Subject: Crop-imaging robot for our trial fields

Hello,

We run cereal variety trials at several stations and photograph thousands of plots each season. People carrying camera poles tread down the plots and can't keep up. We need a self-driving field robot that straddles a bed and photographs the plants from above, steered by corrected satellite positioning.

Beds are 800 mm wide, with a 450 mm path on each side, and plants reach 800 mm. The robot must stay within bed and paths. The camera, up to 0.5 kg, looks straight down from at least 450 mm above the tallest plants, and at least 700 mm ahead of whatever runs on the ground. The robot also carries 300 kg of samples and gear low down, with the load's centre at most 150 mm above where it rests, and 30 kg of instruments above the crop.

Fully loaded it must climb 8 degrees, reach 1 m/s and press on the soil with no more than 35 kPa on average. We want 48 V, 11 kW of installed peak motor power, and 160 N m peak at each side's final drive for turning. A charge should last an 8 hour day of stop-and-go work. It works in rain, dust and mud, from 0 to 35 °C.

Any stop button, or a broken cable between the two sides, must stop both sides even if the software has hung. With a flat battery, two people must be able to push it out of the crop. Fuses must be changed in the field with hand keys.

For our trailer it may be 2,100 mm long, 1,500 mm high and 220 kg empty.

We'll build 25 a year in our own farm-machinery workshop. There is no money for moulds or dies, and two fitters do all the assembly. Materials and bought parts should stay under 18,000 euros per robot.

Regards,
Head of field equipment

---

**1. What the field asks for**

I budget 170 kg for the robot and work the loads with 190 kg, in case it grows. With 330 kg on board that is 520 kg, or 5.1 kN, 2.55 kN a side. The hard cases are:
- 8 degrees fully laden: 5,100 × sin 8° = 710 N, plus about 10% rolling drag, 510 N.
- One road wheel on a stone, carrying its whole side: 2.55 kN.
- A turn on the headland at 160 N m a side.
- Bumps at the camera, which I take as three times its weight.

**2. Two units and a bridge over the bed**

A single machine in one path with an arm over the bed is cheaper, but it falls over. The bed's middle is 625 mm from the path's middle. With a 170 mm wide footprint, 30 kg there tips it with 30 × 9.81 × 0.54 = 159 N m, and a 95 kg machine resists with 95 × 9.81 × 0.085 = 79 N m.

So two narrow units run in the paths under a portal. Clear width is 905 mm between the clamp bolts' heads. The width over the outer bolts is 1,510 mm, which leaves 95 mm a side. Inside, 52 mm a side is left to the bed, and this limits the steering error. The crossbars' underside is at 1,120 mm, but the equipment box hangs lower, to 935 mm.

**3. Tracks for 35 kPa**

Four wheels 170 mm wide with 100 mm of contact each give 5.1 / (4 × 0.17 × 0.1) = 75 kPa. Two rubber tracks 170 mm wide, carried over 550 mm between first and last road wheel, give 27 kPa. They steer by their difference in speed, so there is no steering gear. More distance between the end wheels would steady the robot, but scrub more soil in each turn.

Each track has three 150 mm road wheels and a 110 mm idler. They run on sealed 6204 bearings and fixed 20 mm axles between two 8 mm steel rails. On a stone an axle sees 2.55 × 92 × 128 / 220 = 136 N m, or 174 MPa, so it is quenched and tempered 42CrMo4. The idler slides in slots of the rails to tension the track.

**4. Keeping the motor out of the mud**

A gearbox straight on the track axle doesn't fit: the rails stand 220 mm apart, the track takes 170, and a size 050 worm box is 92 wide. A hub motor inside the track is a special item at axle height, against a price that favours catalogue parts.

I hang a standard 10:1 worm gearbox under the deck, with its motor's centre 419 mm above ground, and run an 08B chain from 17 to 30 teeth.

| At each track | Needed | Given |
|---|---|---|
| Climbing 8 degrees | 1,220 N × 76.4 mm / 2 = 47 N m | 5.5 × 10 × 30/17 × 0.83 = 80 N m rated |
| Turning, peak | 160 N m | 11 N m at the motor gives 160 N m at 83% efficiency |
| Holding on 8 degrees | 710 N × 76.4 mm / 2 = 27 N m | 2.3 N m brake × 17.6 = 40 N m |
| Speed | 1 m/s | 2,870 rpm / 17.6 × 0.48 m = 1.3 m/s |

Peak chain pull is 160 N m / 60.7 mm = 2.6 kN, against 17.8 kN breaking load. The chain wheel's key bears on its hub with 160,000 / (14 × 3 × 42) = 91 MPa, so that wheel is C45.

A much higher worm ratio would lock itself, and then nobody could push the robot. At 10:1 it runs back. A spring-applied brake holds instead, with a hand release reached through the side plate. Six 0.91 mm shims above the gearbox's hanger take up chain wear. Two solid aluminium risers lead the gearbox's heat to the deck.

The chain stands out 34 mm behind the side plates, where it could catch a hand. A folded 3 mm sheet guard on three screws closes it there from behind and from both sides, 10 mm behind the chain, and is open below so that mud falls out. Its outer side also fills the side plate's cut corner and hides the chain under the rail, where gaps of over 40 mm would let fingers in. The grease nipple stands in a 16 mm hole of it, wide enough for the gun.

**5. A body from flat plates and one cut length**

A welded tub needs a jig, distorts, and still needs fixing rails for the load. Two 3 mm aluminium plates are instead held 236 mm apart by 22 slotted 20 × 80 profiles, which are deck, floor, front wall and bulkhead at once. Gear bolts anywhere into the deck's slots. With all 150 kg of one side on the middle of one profile, bending is 87 N m. Counting only its outer lips, that is 53 MPa.

Sponge cord seals the deck joints over the battery bay, and the floor drains. The fuses stand behind a window that the name plate covers.

**6. Portal and camera boom**

Posts and top frame are 40 × 80 slotted profile, bolted. Each post is clamped to its unit at two heights, 310 mm apart.

Two 25 × 1.5 mm tubes, 1,000 mm long, form a V that stiffens the camera sideways, where a single tube would swing. They rise 13 degrees and put the lens 1,310 mm above ground and 830 mm ahead of the tracks. Each tube's root carries about 4.7 N m at rest and 14 N m over bumps: 14,000 / 614 = 23 MPa.

**7. Stopping without software**

Both brake coils and both contactors are fed through hard-wired contacts. Either button, a lifted brake lever or a broken link drops both sides. The link leads run inside the front posts and a crossbar.

Each unit has its own 51.2 V, 40 Ah battery, controller and contactor. One keyed plug joins the drive to the battery bay, so the drive comes out without cutting a lead.

**8. Making 25 a year without moulds**

- Plates, rails, hangers, clamps, chain guards and gaskets: laser cut. Threads are tapped afterwards, and the guards folded.
- Profiles and boom tubes: sawn, drilled, milled or tapped, anodised.
- Rims, axles and spacers: turned. Sprockets and chain wheels: turned, toothed and broached.
- Bearing housings, motor adapters, risers: milled.
- Control boxes, equipment box, boom brackets and tip: nylon powder printed, since moulds are ruled out and these shapes combine bosses, slits and angled sockets.
- Bought: tracks, tyres, chains, gearboxes, motors, brakes, bearings, batteries, controllers, switches, plugs, computer, cameras, corner brackets, fasteners.

**9. Assembly and service**

1. Build the wheels and the drive axle. Lay the track round them while loose, then bolt on both rails.
2. Fix floor, walls and mud shield to the inner plate.
3. Hang the gearbox, motor and brake under the rear deck, and slide this drive in.
4. Fit the running gear, and join the chain.
5. Fit tray and battery, lay the deck from the front, close the outer plate, and screw on the chain guard.
6. Draw the link leads through the portal, bolt it together, bolt on the units, and plug them in through the front posts' windows.
7. Fit boom and equipment box. Test every stop button and brake lever.

For a fuse, six M3 screws come out, and the main fuse's nuts take a socket key. For a track, the chain guard, outer plate, chain, outer rail and idler come off. To take up chain wear, the guard comes off and a shim is drawn out to the rear.

**10. Check against the brief**

- Bed and paths: the sizes fit, 905 mm clear for 800 and 1,510 mm overall in 1,700. Staying there is to be tested: steering and heading errors together may take 52 mm a side.
- 800 mm plants: met, 935 mm under the equipment box.
- Camera: height and reach met, 510 mm above the plants (450 asked) and 830 mm ahead, or 822 with the idler fully forward (700 asked). The hood holds the small camera fitted; one of 0.5 kg is missed and needs a larger hood, in which the lens may sit up to 60 mm lower. The hood's size and screw holes have to be worked out once the buyer has named that camera.
- Length and height: met, 1,896 of 2,100 and 1,343 of 1,500 mm.
- 220 kg: to be tested. The budget is 170 kg, but the pieces add up nearer to 190.
- 300 kg low down and 0.5 kg at the camera: deck profiles (53 of 170 MPa yield) and boom tubes (23 of 240) hold. The wheel axles bear a single stone (174 of 750), but fatigue at their sharp shoulder has to be worked out. The bolted joints and the nylon boom brackets and tip are to be tested.
- 30 kg on the top frame: the posts' corner joints have to be worked out, then tested, with one track stalled so that the portal twists.
- Soil pressure: met on average, 27 of 35 kPa. It is higher right under each wheel.
- 8 degrees and 1 m/s: drive and brake suffice, with 80 N m for 47 and 40 for 27. The control holds speed to 0.5 m/s beyond 3 degrees of tilt, so 1 m/s is missed on steeper ground. Once no stop lifts an end any more, the control must allow 1 m/s in climbing up to 8 degrees. Downhill it keeps to 0.5 m/s, and stops there are to be tested.
- 48 V: met, by 51.2 V batteries. 160 N m: not shown. It takes 83% efficiency, which has to be measured in a slow turn; if it is less, the controllers' 92 A must be raised. The worm gearbox then carries 160 × 17 / 30 = 91 N m, which is to be tested. 11 kW: met as motor rating, but the controllers pass only 2 × 92 A × 48 V = 8.8 kW.
- Eight hours: to be tested. 4.1 kWh allows 510 W on average. Rolling fully laden at 1 m/s takes 510 / 0.83 = 614 W at the motor shafts alone, so the batteries have to be sized once the buyer has named the hours of driving.
- Rain, dust, mud and 0 to 35 °C: to be tested. At full rated load I expect the winding near 120 °C, where the controller starts to cut current.
- Stops: met by the circuit. Stopping time is to be tested.
- Satellite steering: to be tested. Receiver, antenna and autopilot sit in the equipment box.
- Pushing: to be tested. Fully laden, the soil alone asks 510 / 2 = 255 N of each person, plus the worm's drag; if the worm makes it too much, the drive needs a clutch. Fuses: met for the main fuse and the blade fuses, missed for the small ones inside battery, converter and controller. Each of their three leads needs a smaller fuse behind the name plate that blows first, the charging lead's close to the battery's port; the ratings have to be worked out, and the fuses need room there.
- Workshop: no moulds needed. Whether two fitters manage 25 a year isn't shown; the hours per robot have to be worked out.
- Cost: not costed; all prices have to be added up against 18,000 euros. Catalogue gearbox and chain, one profile length and no moulds serve it.

Weak spots, all open:
- From below, 90 mm above ground, from the side, under the side plate just ahead of the guard, and deep under the gearbox, over the moving track, a hand can still get round the guard to the chain, so people must keep clear while it drives. The guard must be closed there, with slots for the mud.
- There is no suspension. If trials show blurred pictures, the boom needs damping.
- The load stands high over a short base. With its centre of mass estimated at 600 mm high and 30 mm aft, an end lifts at (275 − 30) / 600 = 0.41 g. Brakes of 4 N m would alone reach 0.36 g, with the soil's drag of about 0.1 g on top, so a fully laden emergency stop in reverse, at 0.46 g, would lift an end. Each brake is therefore set to 2.3 N m, or 40 N m at its track: 2 × 40 / 0.0764 = 1,050 N is 0.21 g fully laden, 0.31 g with the drag, and still stops the robot against 710 N downhill. With instruments on top and empty decks, the same brakes reach 1,050 / (220 × 9.81) = 0.49 g, 0.59 g with the drag, and I still expect an emergency stop to lift an end, by up to 10 degrees. This needs a trial with a tether. Before that, a longer track with its end wheels further apart must keep both ends down, though a longer track scrubs more soil and is harder to turn. Its length has to be worked out for empty decks, where the brake bites hardest, with at most 822 − 700 = 122 mm added in front and 2,100 − 1,896 = 204 mm behind. The model that follows doesn't have the longer track, the larger camera hood, the three smaller fuses and the closed chain guard yet. All of them, and the control's 1 m/s uphill, must be in before a robot is released.

design.py (build123d, millimetres) builds the pieces and their assembly, and ends with product, the parts list, where each made piece names the folder of its shop programs. Its other words: bodies: what moves as one, the first standing still; joins: how the copies of a body hold; rolls: how it runs on the floor; cables: drawn only; order: each copy with the way it comes from, and how far; show: about six seconds of the product at work; along: threaded on before the wire is fixed; carries: the load of its use; yearly: how many are made in a year; spec: the ratings, loads, sizes and flows of such a product; tools: tool points with their payload. Part 1 of 5:

FILE: design.py
"""Two tracked traction units under a portal that carries a camera boom.

x runs along the travel, with the boom at -x. Within a unit, u is measured outward from the face that looks toward the posts.
"""
import math

from build123d import *


LEFT, RIGHT, PORTAL = -1, 1, 0
SIDES = (LEFT, RIGHT)
HAND = {LEFT: "Left", RIGHT: "Right"}
OUT, IN, UP, DOWN, FORE, AFT = (0, 1, 0), (0, -1, 0), (0, 0, 1), (0, 0, -1), (-1, 0, 0), (1, 0, 0)
STANDING, HANGING = (Align.CENTER, Align.CENTER, Align.MIN), (Align.CENTER, Align.CENTER, Align.MAX)

# Fasteners
PITCH = {3: 0.5, 4: 0.7, 5: 0.8, 6: 1.0, 8: 1.25, 10: 1.5, 12: 1.5}  # M12 is a gland thread, EN 60423
CLEAR = {3: 3.4, 4: 4.5, 5: 5.5, 6: 6.6, 8: 9, 10: 11}
CORE = {3: 2.5, 4: 3.3, 5: 4.2, 6: 5.0, 8: 6.8, 10: 8.5, 12: 10.5}
RUN_OUT, LEAD_IN = 4, 0.4  # of a blind hole below its thread; of a milled seat
WASHER_M8, WIDE_WASHER, SUNK_HEAD, SINK_M8 = 1.6, 4, 17.9, 18.4
KEY_W, KEY_H, KEY_SEAT, KEY_RISE = 8, 7, 4, 3.3  # DIN 6885 A 8 x 7
KEY_L, PINION_KEY_L, LONG_KEY_L = 50, 40, 80  # at peak torque 45 MPa in a track sprocket, 91 in the chain wheel, 78 in the pinion, 35 in the gearbox
SET_SCREW_L = 8
GASKET, GASKET_GAP, STOP_COLLAR, CORNER_PAD = 3, 2, 7, 13.5  # closed-cell foam, squeezed by a third when the lid's collars seat

# Slotted profiles: half a slot, from the face inward, and a quarter of a hollow
CELL, CELLS = 20, 4  # 20-series, slot 6
SLOT_20 = [(3.1, 10), (3.1, 8.2), (5.5, 8.2), (5.5, 6.6), (2.7, 3.8)]
HOLLOW_20 = [(6.2, 2.7), (2.9, 6), (2.9, 8.2)]
CORES_20 = [(k - 1.5) * CELL for k in range(CELLS)]
CORE_THREAD = 12
BAR = 40  # 40-series, slot 8; every bar of the portal is 40 x 80
SLOT_40 = [(4.1, 20), (4.1, 15.7), (10.2, 15.7), (10.2, 11.8), (6.1, 7.7)]
HOLLOW_40 = [(12.3, 6.1), (7.6, 10.8), (7.6, 17.6)]
CORES_40 = [-BAR / 2, BAR / 2]
LIP_40, POST_THREAD, KEY_HOLE = BAR / 2 - SLOT_40[1][1], 20, 7  # for the screws in the posts' cores

# Housing of a unit
FRAME_HALF, DECK_Z, SKIRT_Z, FLOOR_Z = 500, 520, 132, 300
PLATE, SPAN = 3.04, 236
HALF_GAP = FRAME_HALF + PLATE  # spacers hold the posts clear of the plate's screw heads
U_MID, U_OUTER, U_FACE = PLATE + SPAN / 2, PLATE + SPAN, 2 * PLATE + SPAN
PLANK, PLANKS = CELL * CELLS, 11
PLANK_GAP = 0.5  # takes the extrusion's tolerance, and drains the floor
PLANK_PITCH = PLANK + PLANK_GAP
HALF_LENGTH = (CELL + PLANKS * PLANK_PITCH) / 2
WALL_X, BULKHEAD_X, ROOF_Z = -HALF_LENGTH + CELL, 120, DECK_Z - CELL
DECK_XS = [WALL_X + PLANK_GAP + PLANK / 2 + k * PLANK_PITCH for k in range(PLANKS)]
FLOOR_XS = DECK_XS[:7]
SEAL_XS = [x - PLANK_PITCH / 2 for x in DECK_XS[:8]]  # a sponge cord in each joint over the battery bay
SEAL_D = 9  # it is stuck in the slot's mouth with contact adhesive before the next profile is pushed up; the lips squeeze it by 31%
DECK_HOLE, DECK_HOLE_IN = 5, 36  # in the last profile, from its right end; alike in both units
SHIELD_XS, SHIELD_U, SHIELD_W = (72, 335), 100, 184  # keeps what the track throws off the motor and its leads
SHIELD_SCREWS = [(FLOOR_XS[-1] + c, s * 70) for c in CORES_20[1::2] for s in SIDES]
WALL_ZS, BULKHEAD_ZS = (320, 480), (340, 460)
PANEL_Z, NOTCH_DEEP = 400, 12
PLATE_SCREWS = (
    [(WALL_X - CELL / 2, z + c) for z in WALL_ZS for c in CORES_20]
    + [(x + c, DECK_Z - CELL / 2) for x in DECK_XS for c in CORES_20]
    + [(x + c, FLOOR_Z - CELL / 2) for x in FLOOR_XS for c in CORES_20[1::2]]
    + [(BULKHEAD_X, z + c) for z in BULKHEAD_ZS for c in CORES_20 if z + c != 370]
)
CORNER_Z, STEP_Z, TRIM_BACK, TRIM_LAP, TRIM_LEG, TRIM_SLANT = 222, 175, 2, 8, 1.5, 40
HEX_FLATS, HEX_PITCH, HEX_RISE, HEX_START = 42, 56, 48.5, (-388, 248)
HEX_ROWS = {-1: (3.5, 5.5, 7.5, 8.5), 0: (0, 1, 2, 5, 6, 7, 9, 10), 1: (10.5,), 2: (11,), 3: (9.5, 10.5), 4: (10,)}
NAME_AT, NAME_SIZE, NAME_SHEET = (-153, 396), (480, 110), 1.52
NAME_SCREWS = [(x, z) for x in (-230, 0, 230) for z in (-46, 46)]
HATCH_AT, HATCH_SIZE, HATCH_GRIP = (31, NAME_AT[1]), (82, 78, 8), 0.8  # the name plate covers the fuses, and a foam plug on its back seals their window
GAUGE_AT, GAUGE_SIZE, GAUGE_SCREWS, GAUGE_DEEP = (331, 394), (40, 136), (-80, 80), 10
CLIP_AT, CLIP_REACH, CLIP_RISE, CLIP_FOOT = (289, 459), 13, 7, 1.5
GAUGE_PLUG = (10, 36)
GAUGE_BODY = GAUGE_SIZE[0] + 6
ANTENNA_X, ANTENNA_U, ANTENNA_HOLE = DECK_XS[9] + CORES_20[0], 207, 8.5

# Running gear
RAIL, RAIL_HALF, RAIL_BOLTS, RAIL_BOLT_Z = 7.94, 20, (-245, -123, 123, 245), 150
RAIL_HUMP, HUMP_Z, HUMP_RAMP = (170, 370), 195, 40  # takes the pull of the chain to the side plate
U_INNER_RAIL, U_OUTER_RAIL = PLATE + RAIL, U_OUTER - RAIL  # the faces between which the axles stand
TRACK_U, TRACK_W, TRACK_PITCH, TRACK_LINKS, BAND, TREAD = 103, 170, 60, 36, 10, 18
TREAD_NOTCHES, TREAD_NOTCH, TRACK_DRAIN = (24, 43, 62), (5, 4), 7
LUG_ROW = 39.5  # the lugs pass the sprockets' drum by 1 and the wheels by 2; the track has 7 to the rail and 10 to the chain
LUG = [(-1, 33, 25), (10, 23, 23), (16, 14, 21), (20, 4, 19)]  # height above the band, length, width
AXLE_X, AXLE_Z, IDLER_X = 420, 155, -433
SPROCKET_R, SPROCKET_TEETH, STAR_W, DRUM_W = 72, 8, 28, 26
SPROCKET_W, SPROCKET_SCREW_Z, SPROCKET_THREAD_R = DRUM_W + STAR_W, DRUM_W + STAR_W / 2, 30
SPROCKET_HOLES, SPROCKET_HOLE, GAP_ROOT, GAP_SEAT, GAP_FLANK, TOOTH_CORNER = 31, 12, 44, 7, 24, 3  # the flanks have the lugs' angle
CORD = SPROCKET_TEETH * TRACK_PITCH / math.tau - SPROCKET_R
WHEEL_R, IDLER_R, WHEEL_XS = 75, 55, (-275, 0, 275)
WHEEL_Z = TREAD + BAND + WHEEL_R
WHEELS = [*((x, WHEEL_Z) for x in WHEEL_XS), (IDLER_X, AXLE_Z)]
RIM_W, RIM_D, RIM_LIP, RIM_LIP_D, RIM_DISH, RIM_BORE, RIM_SCREWS = 25, 86, 3, 96, 79, 41, 32
WHEEL_BEARING, BEARING_GAP = (20, 47, 14), 6  # 6204
TYRE_BORE, BEARING_SEAT = 84, 46.98  # the tyre is stretched on; the rim turns, so its bearing is pressed into 47 N7
RIM_WEB = BEARING_GAP / 2 + WHEEL_BEARING[2]
WHEEL_AXLE_D, WHEEL_SEAT, PILOT_HOLE, PILOT_D, PILOT_L, AXLE_THREAD = 25, 19.98, 14, 13.75, 7, 18
AXLE_SPAN, SPACER_L = U_OUTER_RAIL - U_INNER_RAIL, TRACK_U - RIM_WEB - U_INNER_RAIL
SHOULDER_L = U_OUTER_RAIL - TRACK_U - RIM_WEB
NIP = 0.5  # the seat stops short of the rail, so that the end bolt clamps spacers and inner rings
TENSION_X, TENSION_BLOCK, TENSION_PLATE, TONGUE, JACK_RISE, JACK_L = -387, (20, 25, 30), (20, 36), 7, 21, 60
TONGUE_THREAD = 14
TENSION_SLOT = (IDLER_X - 15, TENSION_X + TENSION_BLOCK[0] / 2 + 0.1)
AXLE_BEARING, HOUSING_SEAT = (25, 47, 12), 47.01  # 6005 in 47 H7: a rail slides off with its housing
HOUSING_D, HOUSING_H, HOUSING_EAR, HOUSING_EAR_D, HOUSING_EAR_H = 60, 20, 38, 22, 8
HOUSING_HOLE, HOUSING_PILOT, HOUSING_PILOT_L, GREASE_D, GREASE_FLOOR = 40, 39.75, 3, 40, 2
NIPPLE_ANGLE, NIPPLE_Z, NIPPLE_THREAD, NIPPLE_ELBOW = 60, 5, 8, 10
GREASE_VENT = 2  # lets surplus grease out, so that the gun can't press on the seal
U_INNER_BEARING, U_OUTER_BEARING = U_INNER_RAIL + HOUSING_H, U_OUTER_RAIL - HOUSING_H
JOURNAL, HUB_BORE, HUB_SEAT, COLLAR_D, COLLAR_STEP = 25.01, 28, 27.97, 35, 2

# Chain stage: ISO 606 08B-1
CHAIN_PITCH, CHAIN_LINKS, ROLLER_D, TOOTH_W, TOOTH_TIP, TOOTH_SEAT, TOOTH_FLANK = 12.7, 58, 8.51, 7.2, 3.5, 4.4, 22
TOOTH_RELIEF, HUB_EDGE = (4, 1), 0.5  # radial and axial, on both sides of a tooth
WHEEL_TEETH, WHEEL_HUB, WHEEL_L = 30, 52, 53
PINION_TEETH, PINION_HUB, PINION_L, PINION_BOSS, PINION_BORE = 17, 44, 32, 10, 25
U_CHAIN_WHEEL = TRACK_U + SPROCKET_W + WHEEL_L  # its outer face
CHAIN_U, U_PINION, SET_SCREW_Z = U_CHAIN_WHEEL - TOOTH_W / 2, U_CHAIN_WHEEL - TOOTH_W, 18
AXLE_KEYS = [*(TRACK_U + s * SPROCKET_W / 2 for s in SIDES), U_CHAIN_WHEEL - WHEEL_L / 2]
# A folded sheet on the last deck profile and the outer rail closes the chain at the rear. It is open below, where mud falls out.
GUARD_X, GUARD_W, GUARD_KNEE, GUARD_LOW, GUARD_US, GUARD_FOOT = 497, 51, 320, 90, (206, 232), (457, 168)
GUARD_OUTER = [(335, GUARD_LOW), (GUARD_X + PLATE, GUARD_LOW), (GUARD_X + PLATE, 275), (455, 320), (455, 221), (404, 170),
               (404, AXLE_Z + 5), (463, AXLE_Z + 5), (463, AXLE_Z - 5), (358, AXLE_Z - 5), (335, 127)]  # follows plate and trim, and is slit for the housing's screws and vent
GREASE_HOLE = 16  # passes the grease gun's coupler
GUARD_INNER = [(400, 319), (400, 262), (455, 259), (495, 236), (495, 279), (455, 319)]  # above the track, between gearbox and chain

# Worm gearbox NMRV 050 with an 86 mm square input flange; motor, brake and encoder in line ahead of it
HANGER_SLOTS = [x + c for x in DECK_XS[-2:] for c in CORES_20[1::2]]  # the gearbox hangs in the middle of these four
GEAR_X, GEAR_U, CHAIN_CENTRES = (HANGER_SLOTS[0] + HANGER_SLOTS[-1]) / 2, 143.5, 217.4
GEAR_Z = AXLE_Z + math.sqrt(CHAIN_CENTRES ** 2 - (AXLE_X - GEAR_X) ** 2)
GEAR_RATIO = 10
WORM_RISE, GEAR_HALF, GEAR_HUB, GEAR_SPIGOT, GEAR_FLANGE = 50, 43.5, 46, 70, 80
GEAR_TOP, GEAR_BOTTOM, GEAR_FOOT, GEAR_FEET = 84, -60, 7, [(a * 40, b * 35) for a in SIDES for b in SIDES]
GEAR_BOLTS = [(42.5 * math.cos(math.radians(a)), 42.5 * math.sin(math.radians(a))) for a in (45, 135, 225, 315)]
MOTOR_Z, FLANGE_X, FLANGE_SIZE, FLANGE_REGISTER = GEAR_Z + WORM_RISE, GEAR_X - GEAR_FLANGE, 86, 73
FLANGE_BOLTS = [(a * 34.8, b * 34.8) for a in SIDES for b in SIDES]
OUTPUT_D, OUTPUT_COLLAR, CLIP_GROOVE, CLIP_W, OUTPUT_END = 24.98, 32, 23.9, 1.3, 4  # DIN 471 25
OUTPUT_KEYS = {GEAR_U: LONG_KEY_L, U_PINION + (PINION_L - PINION_BOSS) / 2: PINION_KEY_L}  # u: length
# Spigots line up gearbox, adapter, motor, brake and encoder, each with 0.05 of play.
ADAPTER, ADAPTER_SPIGOT, ADAPTER_SPIGOT_L, ADAPTER_SINK, ADAPTER_SINK_D, PILOT_PLAY = 10, 72.95, 3, 4, 12, 0.05
MOTOR_FLANGE, MOTOR_FLANGE_L, MOTOR_PILOT, MOTOR_SCREWS = 108, 8, (60, 3), [(a * 46, b * 46) for a in SIDES for b in SIDES]
MOTOR_D, MOTOR_L, MOTOR_SHAFT, MOTOR_TAIL, MOTOR_KEY_AT, ROTOR = 104, 111, 14, 28, 28, (60, 14, 96)
FIN_SIZE, FIN, FIN_START, FIN_PITCH, FINS, FIN_HOLE = 124, 3, 16, 11, 9, 11  # the flange's screws and their key pass through the fins
LEAD_BLOCK, LEAD_BLOCK_Z, LEAD_PITCH = (14, 14, 44), -28, 11  # under the motor
BRAKE_D, BRAKE_L, BRAKE_PILOT, BRAKE_THREAD, ENCODER_D, ENCODER_L, ENCODER_PILOT = 80, 32, (30, 3), 10.5, 36, 10, (22, 2)
LEVER_Z, LEVER_W, LEVER_L, LEVER_REST, LEVER_SWING = 9, 6, 90, 8, 16  # the brake's hand release ends behind the top hexagon
CAM_ROOT, CAM_R, CAM_RAMP, PLUNGER_D, PLUNGER_L, PLUNGER_TRAVEL = 42.5, 45.5, 25, 5, 8, 3  # the lever's ring works the release switch
PLUNGER_R, PLUNGER_Z = CAM_ROOT + PLUNGER_D / 2 / math.cos(math.radians(CAM_RAMP)), LEVER_Z + LEVER_W / 2
MONITOR_R, MONITOR_SIZE = 55, (13, 20, 26)  # the release switch's case, on top of the brake
BRAKE_SCREWS = [(36 * math.cos(math.radians(a)), 36 * math.sin(math.radians(a))) for a in (0, 120, 240)]
ENCODER_SCREWS = [(0, -14), (0, 14)]
MOTOR_X = FLANGE_X - ADAPTER
BRAKE_X = MOTOR_X - MOTOR_L

# All that joins the drive to the battery bay passes one connector on the mud shield; its plug draws off toward the open side.
COUPLING_X, COUPLING_U, COUPLING_SIZE, COUPLING_SOCKET_L, COUPLING_PLUG_L, COUPLING_NOSE = 200, 170, (44, 70), 70, 52, 12
COUPLING_Z, COUPLING_LOCKS, COUPLING_THREAD = FLOOR_Z - CELL + COUPLING_SIZE[0] / 2, [(0, s * 29) for s in SIDES], 10
COUPLING_FEET = [(s * 22, -back) for s in SIDES for back in (18, 58)]  # x and u from the middle of the socket's face

# The gearbox hangs by its feet from a plate under the deck. Each shim that is drawn out takes 1.8 of slack from the chain.
HANGER, HANGER_SIZE, HANGER_CORNER, HANGER_NOTCH, T_BOLT_L = RAIL, (140, 178), 13, (15, 64), 25
SHIM, SHIMS, SHIM_W, SHIM_SLOT, SHIM_TAB, SHIM_EYE = 0.91, 6, 174, 6, (16, 20), 7
HANGER_U = U_OUTER - HANGER_SIZE[1] / 2  # its edge against the outer plate keeps the pinion in line
HANGER_Z = ROOF_Z - SHIMS * SHIM - HANGER
RISER_HOLES = [(x, GEAR_U + u - HANGER_U) for x, u in GEAR_FEET]
T_BOLT_ROWS = {-72: HANGER_SLOTS[::3], 72: HANGER_SLOTS}  # clear of the gearbox, four of them over the chain
T_BOLTS = [(x - GEAR_X, u) for u, xs in T_BOLT_ROWS.items() for x in xs]
FOOT_BAR = (104, 16)
RISER, RISER_OFFSET = (110, 22, HANGER_Z - GEAR_Z - GEAR_TOP), 3.5  # solid bars on the gearbox's feet; with paste between the shims they lead its heat to the deck
CARRIER, CARRIER_HOLE, CARRIER_XS, CARRIER_ZS = 4.76, 8.5, (306, 432), (303, 486)
U_CARRIER, GEAR_SEAT = GEAR_U - GEAR_HALF - CARRIER, GEAR_SPIGOT + 0.5

# Control box, drawn from the middle of its back. It rises with the gearbox, and stays under the T-bolts with all shims drawn.
CASE_AT, CASE_SIZE, CASE_DEEP, CASE_LID, CASE_WALL, CASE_FOOT, CASE_ROUND = (360, 393), (140, 154), 45, 14, 3, 7.5, 5
U_CASE, SWITCH_WALL = U_CARRIER - CASE_FOOT, 5
# Three of its lugs are forks on shoulder screws. With the lower rear screw out it draws out to the rear on its slack leads, and opens there.
CASE_SCREW, CASE_FORKS, CASE_LUG, SHOULDER = (50, -84), [(-20, -84), (-20, 84), (50, 84)], (12, 9.8), (5, 10)
CASE_FEET = [CASE_SCREW, *CASE_FORKS]
CASE_CORNERS = [(a * 63, b * 70) for a in SIDES for b in SIDES]
CASE_GLANDS, CASE_GLAND_DEEP, GLAND_HOLE = (-50, -17, 17, 50), 22, 12.2
STOP_AT, STOP_HOLE, STOP_TRAVEL, TOGGLE_AT, TOGGLE_HOLE = (40, 22), 22.3, 4, (-10, 18), 12.2
BOARD, BOARD_X, BOARD_SIZE, BOARD_RISE = 1.6, -14, (76, 116), 10
PLUGS_X, SWITCH_PLUG_X, RADIO_X = -28, 30, -4  # on the control board
BOARD_HOLES = [(a * 33, b * 53) for a in SIDES for b in SIDES]
PILOT_29, INSERT_HOLE = 2.3, {4: 5, 5: 6}  # for tapping screws 2.9 and heat-set inserts

# Front panel and battery bay
PANEL_SIZE, PANEL_SCREWS = (234, 124), [(a * 91, b * 50) for a in SIDES for b in SIDES]
ISOLATOR_U, ISOLATOR_SIZE, ISOLATOR_H, ISOLATOR_FOOT, ISOLATOR_HOLE, ISOLATOR_STUDS = 117, 72, 26, 11, 50, (-12, 12)
ISOLATOR_SCREWS = [(a * 28, b * 28) for a in SIDES for b in SIDES]
SOCKET_U, SOCKET_ZS, POD_U, POD_SIZE = 38, (-17, 17), 44, (72, 76, 10)
SOCKET_HOLE, SOCKET_FLAT, SOCKET_THREAD = 17.2, 7.2, 10  # SP17: a hole with a flat, in a wall of 3
POD_WALL, POD_WINDOW, POD_SCREWS = 3, (30, 62), [(a * 29, b * 31) for a in SIDES for b in SIDES]
BATTERY_X, BATTERY_SIZE, PAD, BATTERY_POLES, CHARGE_PORTS = -195, (340, 180, 170), 3, (-63, 63), (-80, 80)
KEEPER_XS, KEEPER_SIZE, KEEPER_RODS, ROD_L, ROD_SUNK = (FLOOR_XS[2] + CORES_20[0], FLOOR_XS[3] + CORES_20[-1]), (210, 25), (-93, 93), 195, 5
KEEPER_Z = FLOOR_Z + PAD + BATTERY_SIZE[2]
TRAY, TRAY_X, TRAY_SIZE = 4.76, 45, (116, 222)
TRAY_SCREWS = [(x + CORES_20[1] - TRAY_X, u - U_MID) for x in FLOOR_XS[-2:] for u in (54, 218)]
TRAY_UNITS = {"Converter": (27, 45), "Contactor": (72, 36)}  # u, half the screw pitch
UNIT_FOOT, BOOT_D, BOOT_L = 4, 18, 14
CONTROLLER_U, CONTROLLER_SIZE, CONTROLLER_SCREWS = 147, (90, 66, 36), [(a * 50, b * 26) for a in SIDES for b in SIDES]  # tray and floor cool it
SUPPLY_STUDS, PHASE_STUDS = [(-24, 0), (0, 0)], [(20, k * 21) for k in (-1, 0, 1)]  # minus and plus; the motor's three
KEY_INPUT = (41, -11)  # feeds the controller's logic and precharge from ahead of the contactor
# A bracket on the tray holds the main fuse and the blade fuses upright behind the hatch. It is symmetric, so that it serves both units.
BRACKET_X, BRACKET_U, BRACKET_SIZE, BRACKET_FOOT, BRACKET_BEND = sum(FLOOR_XS[-2:]) / 2 - CELL / 2, 198, (66, 148), 32, 6.4
BRACKET_SCREWS = [(s * (PLANK_PITCH / 2 - CELL), 24) for s in SIDES]  # x and u; their tips end over the floor's slots
FUSE_XS, FUSE_PITCH, FUSE_STUDS, FUSE_SIZE, TERMINAL_SIZE, TERMINAL_SLOT = (-16, 16), 96, (-25, 25), (78, 24, 24), (84, 22, 18), (14, 76)
FUSE_RISE = HATCH_AT[1] - FLOOR_Z - TRAY
GLAND_PLATE_SIZE, ENTRY_U, ENTRY_SIZE, ENTRY_WINDOW, ENTRY_SCREWS = (234, 84), 133, (120, 40, 15), (86, 24), [(s * 53, 0) for s in SIDES]
ENTRY_WAYS = {98: 6, 110: 5, **{CONTROLLER_U + u: 7 for _, u in PHASE_STUDS}}  # u: diameter of the loom, the sensors' lead and the phases
GLAND_PLATE_SCREWS = [(a * 100, b * 30) for a in SIDES for b in SIDES]

# Portal
POST_XS, POST_FOOT, FRAME_TOP, POST_BOLT_ZS = (-335, 345), 140, 1160, (AXLE_Z, 465)
FRAME_Z = FRAME_TOP - BAR
FRAME_FRONT, POST_L, SIDE_RAIL_L = POST_XS[0] - BAR, FRAME_Z - POST_FOOT, POST_XS[1] - POST_XS[0] - 2 * BAR
CLAMP_SIZE, GUSSET_LEG, GUSSET_WALL, GUSSET_HOLES, END_CAP = (80, 40), 78, 6, (25, 60), 3
BUSH_HOLE, DUCT_DEEP, POST_HOLE, CAP_PEG = 12, 5, 8.5, 7
BACKING_SIZE, BACKING_DROP, BACKING_SCREW_DROP = (80, 56), 8, 28  # below the upper post bolts
PLUG_D, PLUG_L, PLUG_BACK = 14.5, 42, 9  # M12, IEC 61076-2-101
# Each unit's link is a sealed 9-pole D-sub, IEC 60807-3. It is plugged through a window in the front post once the unit is bolted on.
LINK_Z, LINK_CUTOUT, LINK_FRAME, LINK_SCREWS, LINK_JACKS = 340, (20.5, 11.4, 2), (44, 15, 2.5), [(s * 18, 0) for s in SIDES], [(s * 12.5, 0) for s in SIDES]
LINK_SHELL, LINK_SEAT, LINK_HOOD, LINK_ELBOW, LINK_RISE = (16.3, 7.9, 6), 7, (33, 14, 24), PLATE + BAR / 2, 26
POST_WINDOW, WINDOW_DEEP, WINDOW_Z = (17, 70, 7), 12, LINK_Z + 9  # 1.5 beside the plug, against 0.7 of play in bolts and screws
BLANK_RIM, BLANK_DEEP, BLANK_GRIP = (2, 1.2), 6, 0.2  # the rubber plug that shuts it
BOX_PLUGS, BOOM_LEAD_YS, SLOT_COVER_L = (-35, 0, 35), (0, 250), 226  # the boom's lead lies in the crossbar's lower rear slot
CROSSBAR_DUCTS = [s * y for s in SIDES for y in (BOX_PLUGS[-1], FRAME_HALF - BAR / 2)]

# Boom
TUBE_D, TUBE_WALL, TUBE_L, TUBE_SOCKET, BOOM_RISE, BOOM_TOE = 25, 1.5, 1000, 25.4, 13, 14.5
BOOM_Y, BOOM_DROP, ROOT_BOLT, TIP_BOLT, TUBE_HOLE = 279, 22, 20, 11, 5.1
BOOM_EAR, BOOM_W, SOCKET_W, SOCKET_L = 9, 34, 38, 38
ROOT_BORE, ROOT_SLIT, PINCH_AT, PINCH_LUG = 25.2, (2, 12), (24, 30), (20, 16)  # the lip under the socket is a clamp
TIP_BLOCK, TIP_HALF, TIP_TOP, TIP_BOTTOM, TIP_PLATE, TIP_NOSE = (-8, 23), 58, 20, -22, 8, -58
SENSOR_SEAM, SEAM = 12, 0.6
SENSOR_X, SENSOR_SIZE, SENSOR_WALL, SENSOR_SCREWS, CAMERA_SCREWS = -28, (40, 50, 31), 2, [(-14, 19), (14, -19)], [(0, -8), (0, 8)]

# Equipment box, drawn from the middle of its lower rear edge
BOX_AT, BOX_TILT, BOX_SIZE, BOX_WALL, LID_SKIRT, LID_ROOF, LID_TOP = (-392, 0, 949), 5, (152, 200, 192), 3, 12, 20, 64
BOX_MID = -BOX_SIZE[0] / 2
BOX_CORNERS = [(BOX_MID + a * 68, b * 92) for a in SIDES for b in SIDES]
BOX_SCREWS, BOX_PLUG_Z = [(b * 73, z) for b in SIDES for z in (32, 135)], 135
EYE_Z, EYE_SIZE, EYE_ROUND, PORT_AT, BUTTON_AT, DATA_SOCKETS = 160, (84, 12), 4, (-101, 160), (-129, 171), [(-62, 48), (-62, 85)]
PANE_SIZE, PANE_TAPE = (96, 22), 1  # the glass sits on a frame of glazing tape, which seals it and gives as the nylon grows with heat
BEZEL_Z, BEZEL_SIZE = 150, (120, 48, 1)
GROUND_SIZE, GROUND_SCREWS, GROUND_BOSS, PATCH = (76, 102), [(a * 30, b * 44) for a in SIDES for b in SIDES], 15, (48, 48, 12)
ROOF_SEAL = (3.1, 7.5, 1)  # under each screw in the roof, on a boss that stands 2 above the run-off
# A fan blows filtered air in through the floor, where no rain comes, and keeps the box within 10 K of the air outside.
FAN_AT, FAN_SIZE, FAN_SCREWS, VENT_Y, VENT_XS, VENT_SIZE = (-34, 75), (40, 40, 20), [(-16, -16), (16, 16)], -80, range(-132, -60, 8), (4, 24)
MOUNT, MOUNT_HALF, MOUNT_FOOT, MOUNT_BOLTS = 10, 90, 14, (-70, 70)
SHELF_Z, SHELF_X, SHELF_SIZE, SHELF_SCREWS = 145, -81, (128, 168), [(x, b * 78) for x in (-130, -30) for b in SIDES]
STEREO_X, STEREO_SCREWS, AUTOPILOT_AT, RECEIVER_AT = -133, (-22.5, 22.5), (-52, -25), (-52, 50)
FLOOR_BOSS, COMPUTER_X, COMPUTER_SCREWS = 10, -105, [(a * 30, b * 59) for a in SIDES for b in SIDES]
POWER_X, POWER_SIZE, POWER_PLUG_Y, FAN_PLUG, POWER_HOLES = -38, (46, 100), 18, (15, 27), [(a * 18, b * 45) for a in SIDES for b in SIDES]


# ---------------------------------------------------------------- sketches and paths that several pieces share

def polar(r, angle):
    return r * math.cos(math.radians(angle)), r * math.sin(math.radians(angle))


def facing(origin, axis, across=None):
    """A place whose z points along axis and whose x points across."""
    return Location(Plane(origin=origin, x_dir=across or (UP if abs(axis[0]) == 1 else AFT), z_dir=axis))


def both_halves(points):
    return [*points, *((-x, y) for x, y in reversed(points))]


def outline(points, plane=Plane.XY):
    with BuildSketch(plane) as sketch:
        with BuildLine():
            Polyline(*points, close=True)
        make_face()
    return sketch.sketch


def turned(points):
    """A round piece from its half section, as (radius, z)."""
    section = outline(points, Plane.XZ)
    with BuildPart() as part:
        revolve(section, Axis.Z)
    return part.part


def ring_section(bore, d, length, edge):
    a, b = bore / 2, d / 2
    return [(a + edge, 0), (b - edge, 0), (b, edge), (b, length - edge), (b - edge, length), (a + edge, length), (a, length - edge), (a, edge)]


def ring(bore, d, length):
    with BuildPart() as part:
        Cylinder(d / 2, length, align=STANDING)
        Hole(bore / 2)
    return part.part


def loop(wheels, offset=0):
    """A band laid anticlockwise round wheels (x, y, r): for each its radius, the angle where it lands, its wrap, and the free run after it."""
    pairs = list(zip(wheels, wheels[1:] + wheels[:1]))
    leaves = [math.degrees(math.atan2(b[1] - a[1], b[0] - a[0]) - math.acos((a[2] - b[2]) / math.dist(a[:2], b[:2]))) for a, b in pairs]
    return [(a[:2], a[2] + offset, leaves[k - 1], (leaves[k] - leaves[k - 1]) % 360, math.sqrt(math.dist(a[:2], b[:2]) ** 2 - (a[2] - b[2]) ** 2))
            for k, (a, b) in enumerate(pairs)]


def stations(runs, count):
    """Evenly spaced places along a band, x pointing outward; the first lies on the first wheel at angle 0."""
    length = sum(r * math.radians(wrap) + free for _, r, _, wrap, free in runs)
    found = []
    for k in range(count):
        s = (runs[0][1] * math.radians(-runs[0][2] % 360) + k * length / count) % length
        for centre, r, lands, wrap, free in runs:
            arc = r * math.radians(wrap)
            if s <= arc + free:
                found.append(Location((*centre, 0), lands + math.degrees(min(s, arc) / r)) * Pos(r, max(s - arc, 0)))
                break
            s -= arc + free
    return found


def inside_of(runs):
    arcs = [[Vector(centre) + Vector(polar(r, lands + wrap * f)) for f in (0, 0.5, 1)] for centre, r, lands, wrap, _ in runs]
    with BuildSketch() as sketch:
        with BuildLine():
            for arc, following in zip(arcs, arcs[1:] + arcs[:1]):
                ThreePointArc(*arc)
                Line(arc[2], following[0])
        make_face()
    return sketch.sketch


def pitch_radius(teeth):
    return CHAIN_PITCH / 2 / math.sin(math.pi / teeth)


TRACK_WHEELS = [(AXLE_X, AXLE_Z, SPROCKET_R), (IDLER_X, AXLE_Z, IDLER_R), (WHEEL_XS[0], WHEEL_Z, WHEEL_R), (WHEEL_XS[-1], WHEEL_Z, WHEEL_R)]
CHAIN_PINS = stations(loop([(AXLE_X, AXLE_Z, pitch_radius(WHEEL_TEETH)), (GEAR_X, GEAR_Z, pitch_radius(PINION_TEETH))]), CHAIN_LINKS)
PINION_WAY = (max((p.position for p in CHAIN_PINS), key=lambda p: p.Y) - Vector(GEAR_X, GEAR_Z)).normalized()


def slotted_section(cell, cores, slot, hollow, core_d, corner):
    slot_face = outline(both_halves(slot))
    hollow_face = outline(both_halves([*((x, -y) for x, y in reversed(hollow)), *hollow]))
    with BuildSketch() as sketch:
        RectangleRounded(cell * len(cores), cell, corner)
        with Locations(*(Location((x, 0, 0), a) for x in cores for a in (0, 180)), Location((cores[0], 0, 0), 90), Location((cores[-1], 0, 0), -90)):
            add(slot_face, mode=Mode.SUBTRACT)
        with Locations(*((x + cell / 2, 0) for x in cores[:-1])):
            add(hollow_face, mode=Mode.SUBTRACT)
        with Locations(*((x, 0) for x in cores)):
            Circle(core_d / 2, mode=Mode.SUBTRACT)
    return sketch.sketch


def section_20():
    return slotted_section(CELL, CORES_20, SLOT_20, HOLLOW_20, CORE[5], 1.5)


def section_40():
    solid = slotted_section(BAR, CORES_40, SLOT_40, HOLLOW_40, CORE[8], 3)
    with BuildSketch() as sketch:
        add(solid)
        with GridLocations(2 * BAR - 10, BAR - 10, 2, 2):
            Rectangle(5.2, 5.2, mode=Mode.SUBTRACT)
    return sketch.sketch


def holes(points, d):
    """Round holes in the sketch that is being drawn."""
    with Locations(*points):
        Circle(d / 2, mode=Mode.SUBTRACT)


def blind_thread(places, d, depth):
    with Locations(*places):
        Hole(d / 2, depth)
        Hole(CORE[d] / 2, depth + RUN_OUT)


def keyway(bore, low, high):
    with Locations((0, 0, (low + high) / 2)):
        Box(bore / 2 + KEY_RISE, KEY_W, high - low, align=(Align.MIN, Align.CENTER, Align.CENTER), mode=Mode.SUBTRACT)


def flatted(d, flat):
    """A circle with a flat on its +x side."""
    with BuildSketch() as sketch:
        Circle(d / 2)
        with Locations((flat, 0)):
            Rectangle(d, d, align=(Align.MIN, Align.CENTER), mode=Mode.SUBTRACT)
    return sketch.sketch


def shifted(points, by):
    return [(x + by[0], y + by[1]) for x, y in points]


# ---------------------------------------------------------------- housing of a unit

def side_plate_top():
    """What both side plates share: the top edge and the notch beside the switch panel."""
    notch, low, high = NOTCH_DEEP - HALF_LENGTH, PANEL_Z - PLANK / 2, PANEL_Z + PLANK / 2
    return [(HALF_LENGTH, DECK_Z), (-HALF_LENGTH, DECK_Z), (-HALF_LENGTH, high), (notch, high - 3), (notch, low + 3), (-HALF_LENGTH, low)]


def make_outer_plate():
    edge, chin = HALF_LENGTH - TRIM_BACK, FLOOR_Z - CELL
    step = edge - (CORNER_Z - STEP_Z)
    blank = outline([*side_plate_top(), (-HALF_LENGTH, chin), (-edge, chin), (-edge, CORNER_Z), (-step, STEP_Z), (-348, STEP_Z), (-305, SKIRT_Z),
                     (335, SKIRT_Z), (378, STEP_Z), (step, STEP_Z), (edge, CORNER_Z), (edge, ROOF_Z), (HALF_LENGTH, ROOF_Z)])
    with BuildPart() as part:
        with BuildSketch():
            add(blank)
            with Locations(*((HEX_START[0] + k * HEX_PITCH, HEX_START[1] + row * HEX_RISE) for row, ks in HEX_ROWS.items() for k in ks)):
                RegularPolygon(HEX_FLATS / 2, 6, major_radius=False, rotation=30, mode=Mode.SUBTRACT)
            with Locations(GAUGE_AT):
                RectangleRounded(*GAUGE_SIZE, 8, mode=Mode.SUBTRACT)
            with Locations(HATCH_AT):
                RectangleRounded(*HATCH_SIZE, mode=Mode.SUBTRACT)
            holes([*PLATE_SCREWS, CLIP_AT], CLEAR[5])
            holes([(x, RAIL_BOLT_Z) for x in RAIL_BOLTS], CLEAR[10])
            holes([(GAUGE_AT[0], GAUGE_AT[1] + z) for z in GAUGE_SCREWS], CLEAR[3])
            holes(shifted(NAME_SCREWS, NAME_AT), 3)
        extrude(amount=PLATE)
    return part.part


def post_bolts(z):
    return [(x + c, z) for x in POST_XS for c in CORES_40]


BACKING_SCREWS = post_bolts(POST_BOLT_ZS[1] - BACKING_SCREW_DROP)
LINK_THREADS = [(POST_XS[0], LINK_Z + z) for z, _ in LINK_SCREWS]


def make_inner_plate():
    """Its skirt stops short of the tension plate and of the housing's screws."""
    front, rear, step = POST_XS[0] - BAR - 1, AXLE_X - HOUSING_EAR - 6, HALF_LENGTH - CORNER_Z + STEP_Z
    blank = outline([*side_plate_top(), (-HALF_LENGTH, CORNER_Z), (-step, STEP_Z), (front, STEP_Z), (front, SKIRT_Z),
                     (rear, SKIRT_Z), (rear, STEP_Z), (step, STEP_Z), (HALF_LENGTH, CORNER_Z)])
    with BuildPart() as part:
        with BuildSketch():
            add(blank)
            holes(PLATE_SCREWS, CLEAR[5])
            holes([(x, RAIL_BOLT_Z) for x in RAIL_BOLTS], CLEAR[10])
            holes([p for z in POST_BOLT_ZS for p in post_bolts(z)], CLEAR[8])
            holes(BACKING_SCREWS, CLEAR[5])
            with Locations((POST_XS[0], LINK_Z)):
                RectangleRounded(*LINK_CUTOUT, rotation=90, mode=Mode.SUBTRACT)
            holes(LINK_THREADS, 3)
        extrude(amount=PLATE)
    return part.part


def make_name_plate():
    with BuildPart() as part:
        with BuildSketch():
            RectangleRounded(*NAME_SIZE, 6)
            holes(NAME_SCREWS, CLEAR[3])
        extrude(amount=NAME_SHEET)
    return part.part


def make_hatch_seal():
    with BuildPart() as part:
        with BuildSketch():
            RectangleRounded(*HATCH_SIZE)
            offset(amount=HATCH_GRIP)
        extrude(amount=GASKET)
    return part.part


def make_profile():
    """Deck, front wall, floor and bulkhead are all laid from this one length."""
    section = section_20()
    with BuildPart() as part:
        extrude(section, SPAN)
        with Locations(*(facing((x, 0, z), way) for x in CORES_20 for z, way in ((0, DOWN), (SPAN, UP)))):
            Hole(5 / 2, CORE_THREAD)
    return part.part


ANTENNA_IN_PROFILE = (ANTENNA_X - DECK_XS[9], 0, ANTENNA_U - PLATE)


def make_antenna_profile():
    plain = make_profile()
    with BuildPart() as part:
        add(plain)
        with Locations(facing(ANTENNA_IN_PROFILE, OUT)):
            Hole(ANTENNA_HOLE / 2)
    return part.part


def make_rear_profile():
    plain = make_profile()
    with BuildPart() as part:
        add(plain)
        with Locations(facing((0, 0, DECK_HOLE_IN), OUT)):
            Hole(DECK_HOLE / 2)
    return part.part


def make_mud_shield():
    """x is the unit's x, and y runs outward."""
    with BuildPart() as part:
        with BuildSketch():
            with Locations((sum(SHIELD_XS) / 2, 0)):
                RectangleRounded(SHIELD_XS[1] - SHIELD_XS[0], SHIELD_W, 10)
            holes(SHIELD_SCREWS + shifted(COUPLING_FEET, (COUPLING_X, COUPLING_U - SHIELD_U)), CLEAR[5])
        extrude(amount=PLATE)
    return part.part


def edge_trim(height):
    """U-section trim round a lower corner of the outer plate, drawn from that corner."""
    def strip(inner, outer):
        slant = Vector(polar(TRIM_SLANT, 225))
        side = lambda d: [(d, height), (d, -d * math.tan(math.radians(22.5))), tuple(slant + Vector(polar(d, -45)))[:2]]
        return outline([*side(outer), *reversed(side(inner))])
    whole, groove = strip(-TRIM_LAP, TRIM_BACK), strip(-TRIM_LAP, 0)
    with BuildPart() as part:
        extrude(whole, PLATE / 2 + TRIM_LEG, both=True)
        extrude(groove, PLATE / 2, both=True, mode=Mode.SUBTRACT)
    return part.part


def make_rear_trim():
    return edge_trim(ROOF_Z - CORNER_Z - 1)


def make_front_trim():
    return edge_trim(FLOOR_Z - CELL - CORNER_Z - 1)


# ---------------------------------------------------------------- running gear

HOUSING_SCREWS = [(s * HOUSING_EAR, 0) for s in SIDES]
RAIL_THREADS = {5: [GUARD_FOOT], 8: [*post_bolts(AXLE_Z), *shifted(HOUSING_SCREWS, (AXLE_X, AXLE_Z))], 10: [(x, RAIL_BOLT_Z) for x in RAIL_BOLTS]}


def make_rail():
    front, rear = TENSION_SLOT[0] - 9, AXLE_X + HOUSING_EAR + 13
    hump = outline([(RAIL_HUMP[0] - HUMP_RAMP, AXLE_Z), (RAIL_HUMP[1] + HUMP_RAMP, AXLE_Z), (RAIL_HUMP[1], HUMP_Z), (RAIL_HUMP[0], HUMP_Z)])
    with BuildPart() as part:
        with BuildSketch():
            add(hump)
            with Locations(((front + rear) / 2, AXLE_Z)):
                RectangleRounded(rear - front, 2 * RAIL_HALF, 12)
            with Locations((AXLE_X, AXLE_Z)):
                Circle(HOUSING_D / 2 + 1)
            with Locations(*((x, (WHEEL_Z + AXLE_Z) / 2) for x in WHEEL_XS)):
                SlotCenterToCenter(AXLE_Z - WHEEL_Z, 34, rotation=90)
            with Locations((sum(TENSION_SLOT) / 2, AXLE_Z)):
                RectangleRounded(TENSION_SLOT[1] - TENSION_SLOT[0], PILOT_HOLE, 2, mode=Mode.SUBTRACT)
            holes([(x, WHEEL_Z) for x in WHEEL_XS], PILOT_HOLE)
            holes([(AXLE_X, AXLE_Z)], HOUSING_HOLE)
            for d, points in RAIL_THREADS.items():
                holes(points, d)
        extrude(amount=RAIL)
    return part.part


RIM_OUTSIDE = [(RIM_D / 2 - 1, 0), (RIM_D / 2, 1), (RIM_D / 2, RIM_W - RIM_LIP), (RIM_LIP_D / 2 - 0.5, RIM_W - RIM_LIP), (RIM_LIP_D / 2, RIM_W - RIM_LIP + 0.5),
               (RIM_LIP_D / 2, RIM_W - 1), (RIM_LIP_D / 2 - 1, RIM_W)]
RIM_INSIDE = [(RIM_DISH / 2 + 3, RIM_W), (RIM_DISH / 2, RIM_W - 3), (RIM_DISH / 2, RIM_WEB), (BEARING_SEAT / 2 + 0.5, RIM_WEB), (BEARING_SEAT / 2, RIM_WEB - 0.5),
              (BEARING_SEAT / 2, BEARING_GAP / 2), (RIM_BORE / 2, BEARING_GAP / 2), (RIM_BORE / 2, 0)]


def make_rim_half():
    """Two of these, a quarter turn apart and centred by a ring in their bores, screw to each other round a tyre."""
    blank = turned(RIM_OUTSIDE + RIM_INSIDE)
    with BuildPart() as part:
        add(blank)
        with PolarLocations(RIM_SCREWS, 2):
            Hole(CLEAR[5] / 2)
        with PolarLocations(RIM_SCREWS, 2, 90):
            Hole(5 / 2)
    return part.part


WHEEL_AXLE = [(PILOT_D / 2 - 0.8, -PILOT_L), (PILOT_D / 2, 0.8 - PILOT_L), (PILOT_D / 2, NIP), (WHEEL_SEAT / 2 - 0.8, NIP), (WHEEL_SEAT / 2, NIP + 0.8),
              (WHEEL_SEAT / 2, AXLE_SPAN - SHOULDER_L), (WHEEL_AXLE_D / 2, AXLE_SPAN - SHOULDER_L), (WHEEL_AXLE_D / 2, AXLE_SPAN - 0.5), (WHEEL_AXLE_D / 2 - 0.5, AXLE_SPAN),
              (PILOT_D / 2, AXLE_SPAN), (PILOT_D / 2, AXLE_SPAN + PILOT_L - 0.8), (PILOT_D / 2 - 0.8, AXLE_SPAN + PILOT_L)]


def shaft(contour):
    return turned([(0, contour[0][1]), *contour, (0, contour[-1][1])])


def make_wheel_axle():
    blank = shaft(WHEEL_AXLE)
    with BuildPart() as part:
        add(blank)
        blind_thread([facing((0, 0, -PILOT_L), DOWN), Pos(0, 0, AXLE_SPAN + PILOT_L)], 8, AXLE_THREAD)
    return part.part


AXLE_SPACER = (20.2, WHEEL_AXLE_D, SPACER_L, 0.4)
BEARING_SPACER = (20.2, 28, BEARING_GAP, 0.4)
CENTRING_RING = (29, RIM_BORE - 0.02, BEARING_GAP - 0.6, 0.4)  # it also keeps the spacer in the axle's way


def make_axle_spacer():
    return turned(ring_section(*AXLE_SPACER))


def make_bearing_spacer():
    return turned(ring_section(*BEARING_SPACER))


def make_centring_ring():
    return turned(ring_section(*CENTRING_RING))


def tongue_outline():
    with BuildSketch() as sketch:
        RectangleRounded(TENSION_BLOCK[0], PILOT_D, 2.5)
    return sketch.sketch


def make_tension_block():
    """Its tongue bears on the end of the rail's slot; the jack screw pushes the idler's axle forward."""
    tongue = tongue_outline()
    with BuildPart() as part:
        Box(*TENSION_BLOCK, align=STANDING)
        extrude(tongue, -TONGUE)
        blind_thread([facing((0, 0, -TONGUE), DOWN)], 8, TONGUE_THREAD)
        with Locations(facing((0, 0, JACK_RISE), AFT)):
            Hole(8 / 2)
    return part.part


def make_tension_plate():
    with BuildPart() as part:
        with BuildSketch():
            RectangleRounded(*TENSION_PLATE, 2)
            holes([(0, 0)], CLEAR[8])
        extrude(amount=RAIL)
    return part.part


def housing_outline():
    r, ear = HOUSING_D / 2, HOUSING_EAR_D / 2
    wheels = [(HOUSING_EAR, 0, ear), (0, 0, r), (-HOUSING_EAR, 0, ear), (0, 0, r)]
    return inside_of(loop(wheels))


NIPPLE = facing((*polar(HOUSING_D / 2, NIPPLE_ANGLE), NIPPLE_Z), (*polar(1, NIPPLE_ANGLE), 0), UP)


def make_bearing_housing():
    flange, seat = housing_outline(), HOUSING_SEAT / 2
    room = turned([(0, GREASE_FLOOR), (GREASE_D / 2, GREASE_FLOOR), (GREASE_D / 2, HOUSING_H - AXLE_BEARING[2]), (seat, HOUSING_H - AXLE_BEARING[2]),
                   (seat, HOUSING_H - LEAD_IN), (seat + LEAD_IN, HOUSING_H), (0, HOUSING_H)])
    with BuildPart() as part:
        extrude(flange, HOUSING_EAR_H)
        Cylinder(HOUSING_D / 2, HOUSING_H, align=STANDING)
        Cylinder(HOUSING_PILOT / 2, HOUSING_PILOT_L, align=HANGING)
        add(room, mode=Mode.SUBTRACT)
        with Locations(*HOUSING_SCREWS):
            Hole(CLEAR[8] / 2)
        blind_thread([NIPPLE], 6, NIPPLE_THREAD)
        Hole(GREASE_VENT / 2)
    return part.part


def drive_axle_contour():
    """z is u."""
    j, s, c, wide = JOURNAL / 2, HUB_SEAT / 2, COLLAR_D / 2, AXLE_BEARING[2]
    a, b = U_INNER_BEARING + COLLAR_STEP, TRACK_U - SPROCKET_W
    start, end = U_INNER_BEARING - wide - 1, U_OUTER_BEARING + wide + 1
    return [(j - 1, start), (j, start + 1), (j, U_INNER_BEARING), (s - 0.3, U_INNER_BEARING), (s, U_INNER_BEARING + 0.3), (s, a), (c - 0.5, a), (c, a + 0.5),
            (c, b - 0.5), (c - 0.5, b), (s, b), (s, U_OUTER_BEARING - 0.3), (s - 0.3, U_OUTER_BEARING), (j, U_OUTER_BEARING), (j, end - 1), (j - 1, end)]


def make_drive_axle():
    blank = shaft(drive_axle_contour())
    with BuildPart() as part:
        add(blank)
        with BuildSketch(*(Plane((HUB_BORE / 2 - KEY_SEAT, 0, u), UP, AFT) for u in AXLE_KEYS)):
            SlotOverall(KEY_L, KEY_W)
        extrude(amount=KEY_H, mode=Mode.SUBTRACT)
    return part.part


def vee_gap(root, seat, flank, length):
    """A tooth gap on +x: a round seat, and two straight flanks that leave it."""
    touch = Vector(root + seat, 0) + Vector(polar(seat, 90 + flank))
    far = touch + Vector(polar(length, flank))
    with BuildSketch() as gap:
        with BuildLine():
            ThreePointArc(touch, (root, 0), (touch.X, -touch.Y))
            Polyline(touch, far, (far.X, -far.Y), (touch.X, -touch.Y))
        make_face()
    return gap.sketch


def sprocket_outline():
    gap = vee_gap(GAP_ROOT, GAP_SEAT, GAP_FLANK, SPROCKET_R - GAP_ROOT)
    with BuildSketch() as sketch:
        Circle(SPROCKET_R)
        with PolarLocations(0, SPROCKET_TEETH):
            add(gap, mode=Mode.SUBTRACT)
        fillet(sketch.vertices().filter_by(lambda v: math.hypot(v.X, v.Y) > SPROCKET_R - 0.1), TOOTH_CORNER)
    return sketch.sketch

SPROCKET_WINDOWS = [polar(SPROCKET_HOLES, (k + 0.5) * 360 / SPROCKET_TEETH) for k in range(SPROCKET_TEETH)]


def make_track_sprocket():
    """A star that drives one row of lugs by their flanks, on half a drum. Two stand drum to drum, and guide the track between the rows."""
    star = sprocket_outline()
    with BuildPart() as part:
        extrude(star, SPROCKET_W)
        Cylinder(SPROCKET_R, DRUM_W, align=STANDING)
        Hole(HUB_BORE / 2)
        chamfer(part.edges().filter_by(GeomType.CIRCLE).filter_by(lambda e: abs(e.radius - HUB_BORE / 2) < 0.01), LEAD_IN)
        with Locations(*SPROCKET_WINDOWS):
            Hole(SPROCKET_HOLE / 2)
        keyway(HUB_BORE, 0, SPROCKET_W)
        with Locations(facing((GAP_ROOT + 1, 0, SPROCKET_SCREW_Z), AFT)):
            CounterBoreHole(6 / 2, CLEAR[6] / 2, GAP_ROOT + 1 - SPROCKET_THREAD_R, GAP_ROOT - HUB_BORE / 2)
    return part.part


# ---------------------------------------------------------------- chain stage, gearbox mount and motor mount

def tooth_flank(teeth):
    """From where it leaves the roller's seat to beyond the tip, for the gap on +x."""
    touch = Vector(pitch_radius(teeth), 0) + Vector(polar(TOOTH_SEAT, 90 + TOOTH_FLANK))
    return touch, touch + Vector(polar(8, TOOTH_FLANK))


def tooth_gap(teeth):
    return vee_gap(pitch_radius(teeth) - TOOTH_SEAT, TOOTH_SEAT, TOOTH_FLANK, 8)


def chain_sprocket(teeth, hub, length, bore, boss=0):
    """Teeth at z = 0, hub above, boss below; a set screw bears on the key."""
    tip, (radial, axial), e, gap = pitch_radius(teeth) + TOOTH_TIP, TOOTH_RELIEF, HUB_EDGE, tooth_gap(teeth)
    below = [(hub / 2 - e, -boss), (hub / 2, e - boss), (hub / 2, 0)] if boss else []
    blank = turned([(bore / 2 + e, -boss), *below, (tip - radial, 0), (tip, axial), (tip, TOOTH_W - axial), (tip - radial, TOOTH_W), (hub / 2, TOOTH_W),
                    (hub / 2, length - e), (hub / 2 - e, length), (bore / 2 + e, length), (bore / 2, length - e), (bore / 2, e - boss)])
    with BuildPart() as part:
        add(blank)
        with BuildSketch():
            with PolarLocations(0, teeth):
                add(gap)
        extrude(amount=TOOTH_W, mode=Mode.SUBTRACT)
        keyway(bore, -boss, length)
        with Locations(facing((hub / 2, 0, SET_SCREW_Z), AFT)):
            Hole(6 / 2, (hub - bore) / 2)
    return part.part


def make_chain_wheel():
    return chain_sprocket(WHEEL_TEETH, WHEEL_HUB, WHEEL_L, HUB_BORE)


def make_pinion():
    return chain_sprocket(PINION_TEETH, PINION_HUB, PINION_L, PINION_BORE, PINION_BOSS)


def chain_guard(side):
    """x and y are the unit's x and z, and z runs inward from the outer plate's face. Its four bends are drawn sharp"""
    rise = PLATE * math.tan(math.radians(22.5))
    inside = [(HALF_LENGTH, DECK_Z - 1), (HALF_LENGTH, GUARD_KNEE), (GUARD_X, GUARD_KNEE + HALF_LENGTH - GUARD_X), (GUARD_X, GUARD_LOW)]
    outside = [(x + PLATE, z + r) for (x, z), r in zip(inside, (0, rise, rise, 0))]
    back, outer, inner = outline([*inside, *reversed(outside)]), outline(GUARD_OUTER), outline(GUARD_INNER, Plane.XY.offset(GUARD_W - PLATE))
    with BuildPart() as part:
        extrude(back, GUARD_W)
        extrude(outer, PLATE)
        extrude(inner, PLATE)
        with Locations((GUARD_X, GUARD_LOW, GUARD_W)):  # room for the track
            Box(PLATE, 146, 5, align=(Align.MIN, Align.MIN, Align.MAX), mode=Mode.SUBTRACT)
        eye_x, eye_z = polar(HOUSING_D / 2 + NIPPLE_ELBOW, side * NIPPLE_ANGLE)  # the outer nipple stands above the axle in the right unit, and below it in the left
        with Locations((AXLE_X + eye_x, AXLE_Z + eye_z, PLATE)):
            Hole(GREASE_HOLE / 2, PLATE)
        with Locations((*GUARD_FOOT, PLATE)):
            Hole(CLEAR[5] / 2, PLATE)
        with Locations(*(facing((HALF_LENGTH + PLATE, DECK_Z - CELL / 2, U_FACE - u), AFT) for u in GUARD_US)):
            Hole(CLEAR[5] / 2, PLATE)
    return part.part


def make_right_chain_guard():
    return chain_guard(RIGHT)


def make_left_chain_guard():
    return mirrored(chain_guard(LEFT), Plane.XZ)


def output_contour():
    """z is u; the circlip's groove comes after."""
    r, c, start, end = OUTPUT_D / 2, OUTPUT_COLLAR / 2, GEAR_U - GEAR_HUB - OUTPUT_END, U_PINION + PINION_L
    a, b = GEAR_U + GEAR_HUB, U_PINION - PINION_BOSS
    return [(r - 0.8, start), (r, start + 0.8), (r, a), (c - 0.5, a), (c, a + 0.5), (c, b - 0.5), (c - 0.5, b), (r, b), (r, end - 0.8), (r - 0.8, end)]


def make_output_shaft():
    blank, groove = shaft(output_contour()), ring(CLIP_GROOVE, OUTPUT_COLLAR, CLIP_W)
    with BuildPart() as part:
        add(blank)
        with Locations((0, 0, GEAR_U - GEAR_HUB - CLIP_W)):
            add(groove, mode=Mode.SUBTRACT)
        for u, length in OUTPUT_KEYS.items():
            with BuildSketch(Plane((PINION_BORE / 2 - KEY_SEAT, 0, u), UP, AFT)):
                SlotOverall(length, KEY_W)
            extrude(amount=KEY_H, mode=Mode.SUBTRACT)
    return part.part


def make_hanger():
    """y runs outward; the countersinks lie under the shims, and the notch bares their tabs."""
    with BuildPart() as part:
        with BuildSketch() as plate:
            Rectangle(*HANGER_SIZE)
            chamfer(plate.vertices(), HANGER_CORNER)
            with GridLocations(HANGER_SIZE[0], 0, 2, 1):
                RectangleRounded(2 * HANGER_NOTCH[0], HANGER_NOTCH[1], 4, mode=Mode.SUBTRACT)
            holes(T_BOLTS, CLEAR[5])
        extrude(amount=HANGER)
        with Locations(*((x, y, HANGER) for x, y in RISER_HOLES)):
            CounterSinkHole(CLEAR[8] / 2, SINK_M8 / 2, counter_sink_angle=90)
    return part.part


def make_chain_shim():
    """A comb: with the chain guard off and the nuts slack, a hook in its tab draws it out to the rear. Every second one is turned over, so that the tabs stand apart."""
    length, (deep, wide), (tab_y, tab_w) = HANGER_SIZE[0], HANGER_NOTCH, SHIM_TAB
    with BuildPart() as part:
        with BuildSketch():
            RectangleRounded(length, SHIM_W, 4)
            with Locations(*((HANGER_SLOTS[-1] - GEAR_X - length / 2, y) for y in T_BOLT_ROWS)):
                SlotCenterToCenter(length, SHIM_SLOT, mode=Mode.SUBTRACT)
            with Locations((length / 2, 0)):
                RectangleRounded(2 * deep, wide, 4, mode=Mode.SUBTRACT)
            with Locations((length / 2 - deep, tab_y)):
                RectangleRounded(2 * deep, tab_w, 4)
            holes([(length / 2 - deep / 2, tab_y)], SHIM_EYE)
        extrude(amount=SHIM)
    return part.part


FOOT_BAR_THREADS = [(x, 0) for x, _ in GEAR_FEET[::2]]


def make_foot_bar():
    """The nut for two of the gearbox's feet."""
    with BuildPart() as part:
        with BuildSketch():
            RectangleRounded(*FOOT_BAR, 3)
            holes(FOOT_BAR_THREADS, 8)
        extrude(amount=RAIL)
    return part.part


RISER_SCREWS = [(x, RISER_OFFSET) for x, _ in GEAR_FEET[::2]]


def make_riser():
    """y runs away from the gearbox's middle."""
    with BuildPart() as part:
        Box(*RISER, align=STANDING)
        with Locations(*RISER_SCREWS):
            Hole(CLEAR[8] / 2)
    return part.part


CARRIER_THREADS = shifted(CASE_FEET, CASE_AT)
CARRIER_BOLTS = shifted(GEAR_BOLTS, (GEAR_X, GEAR_Z))
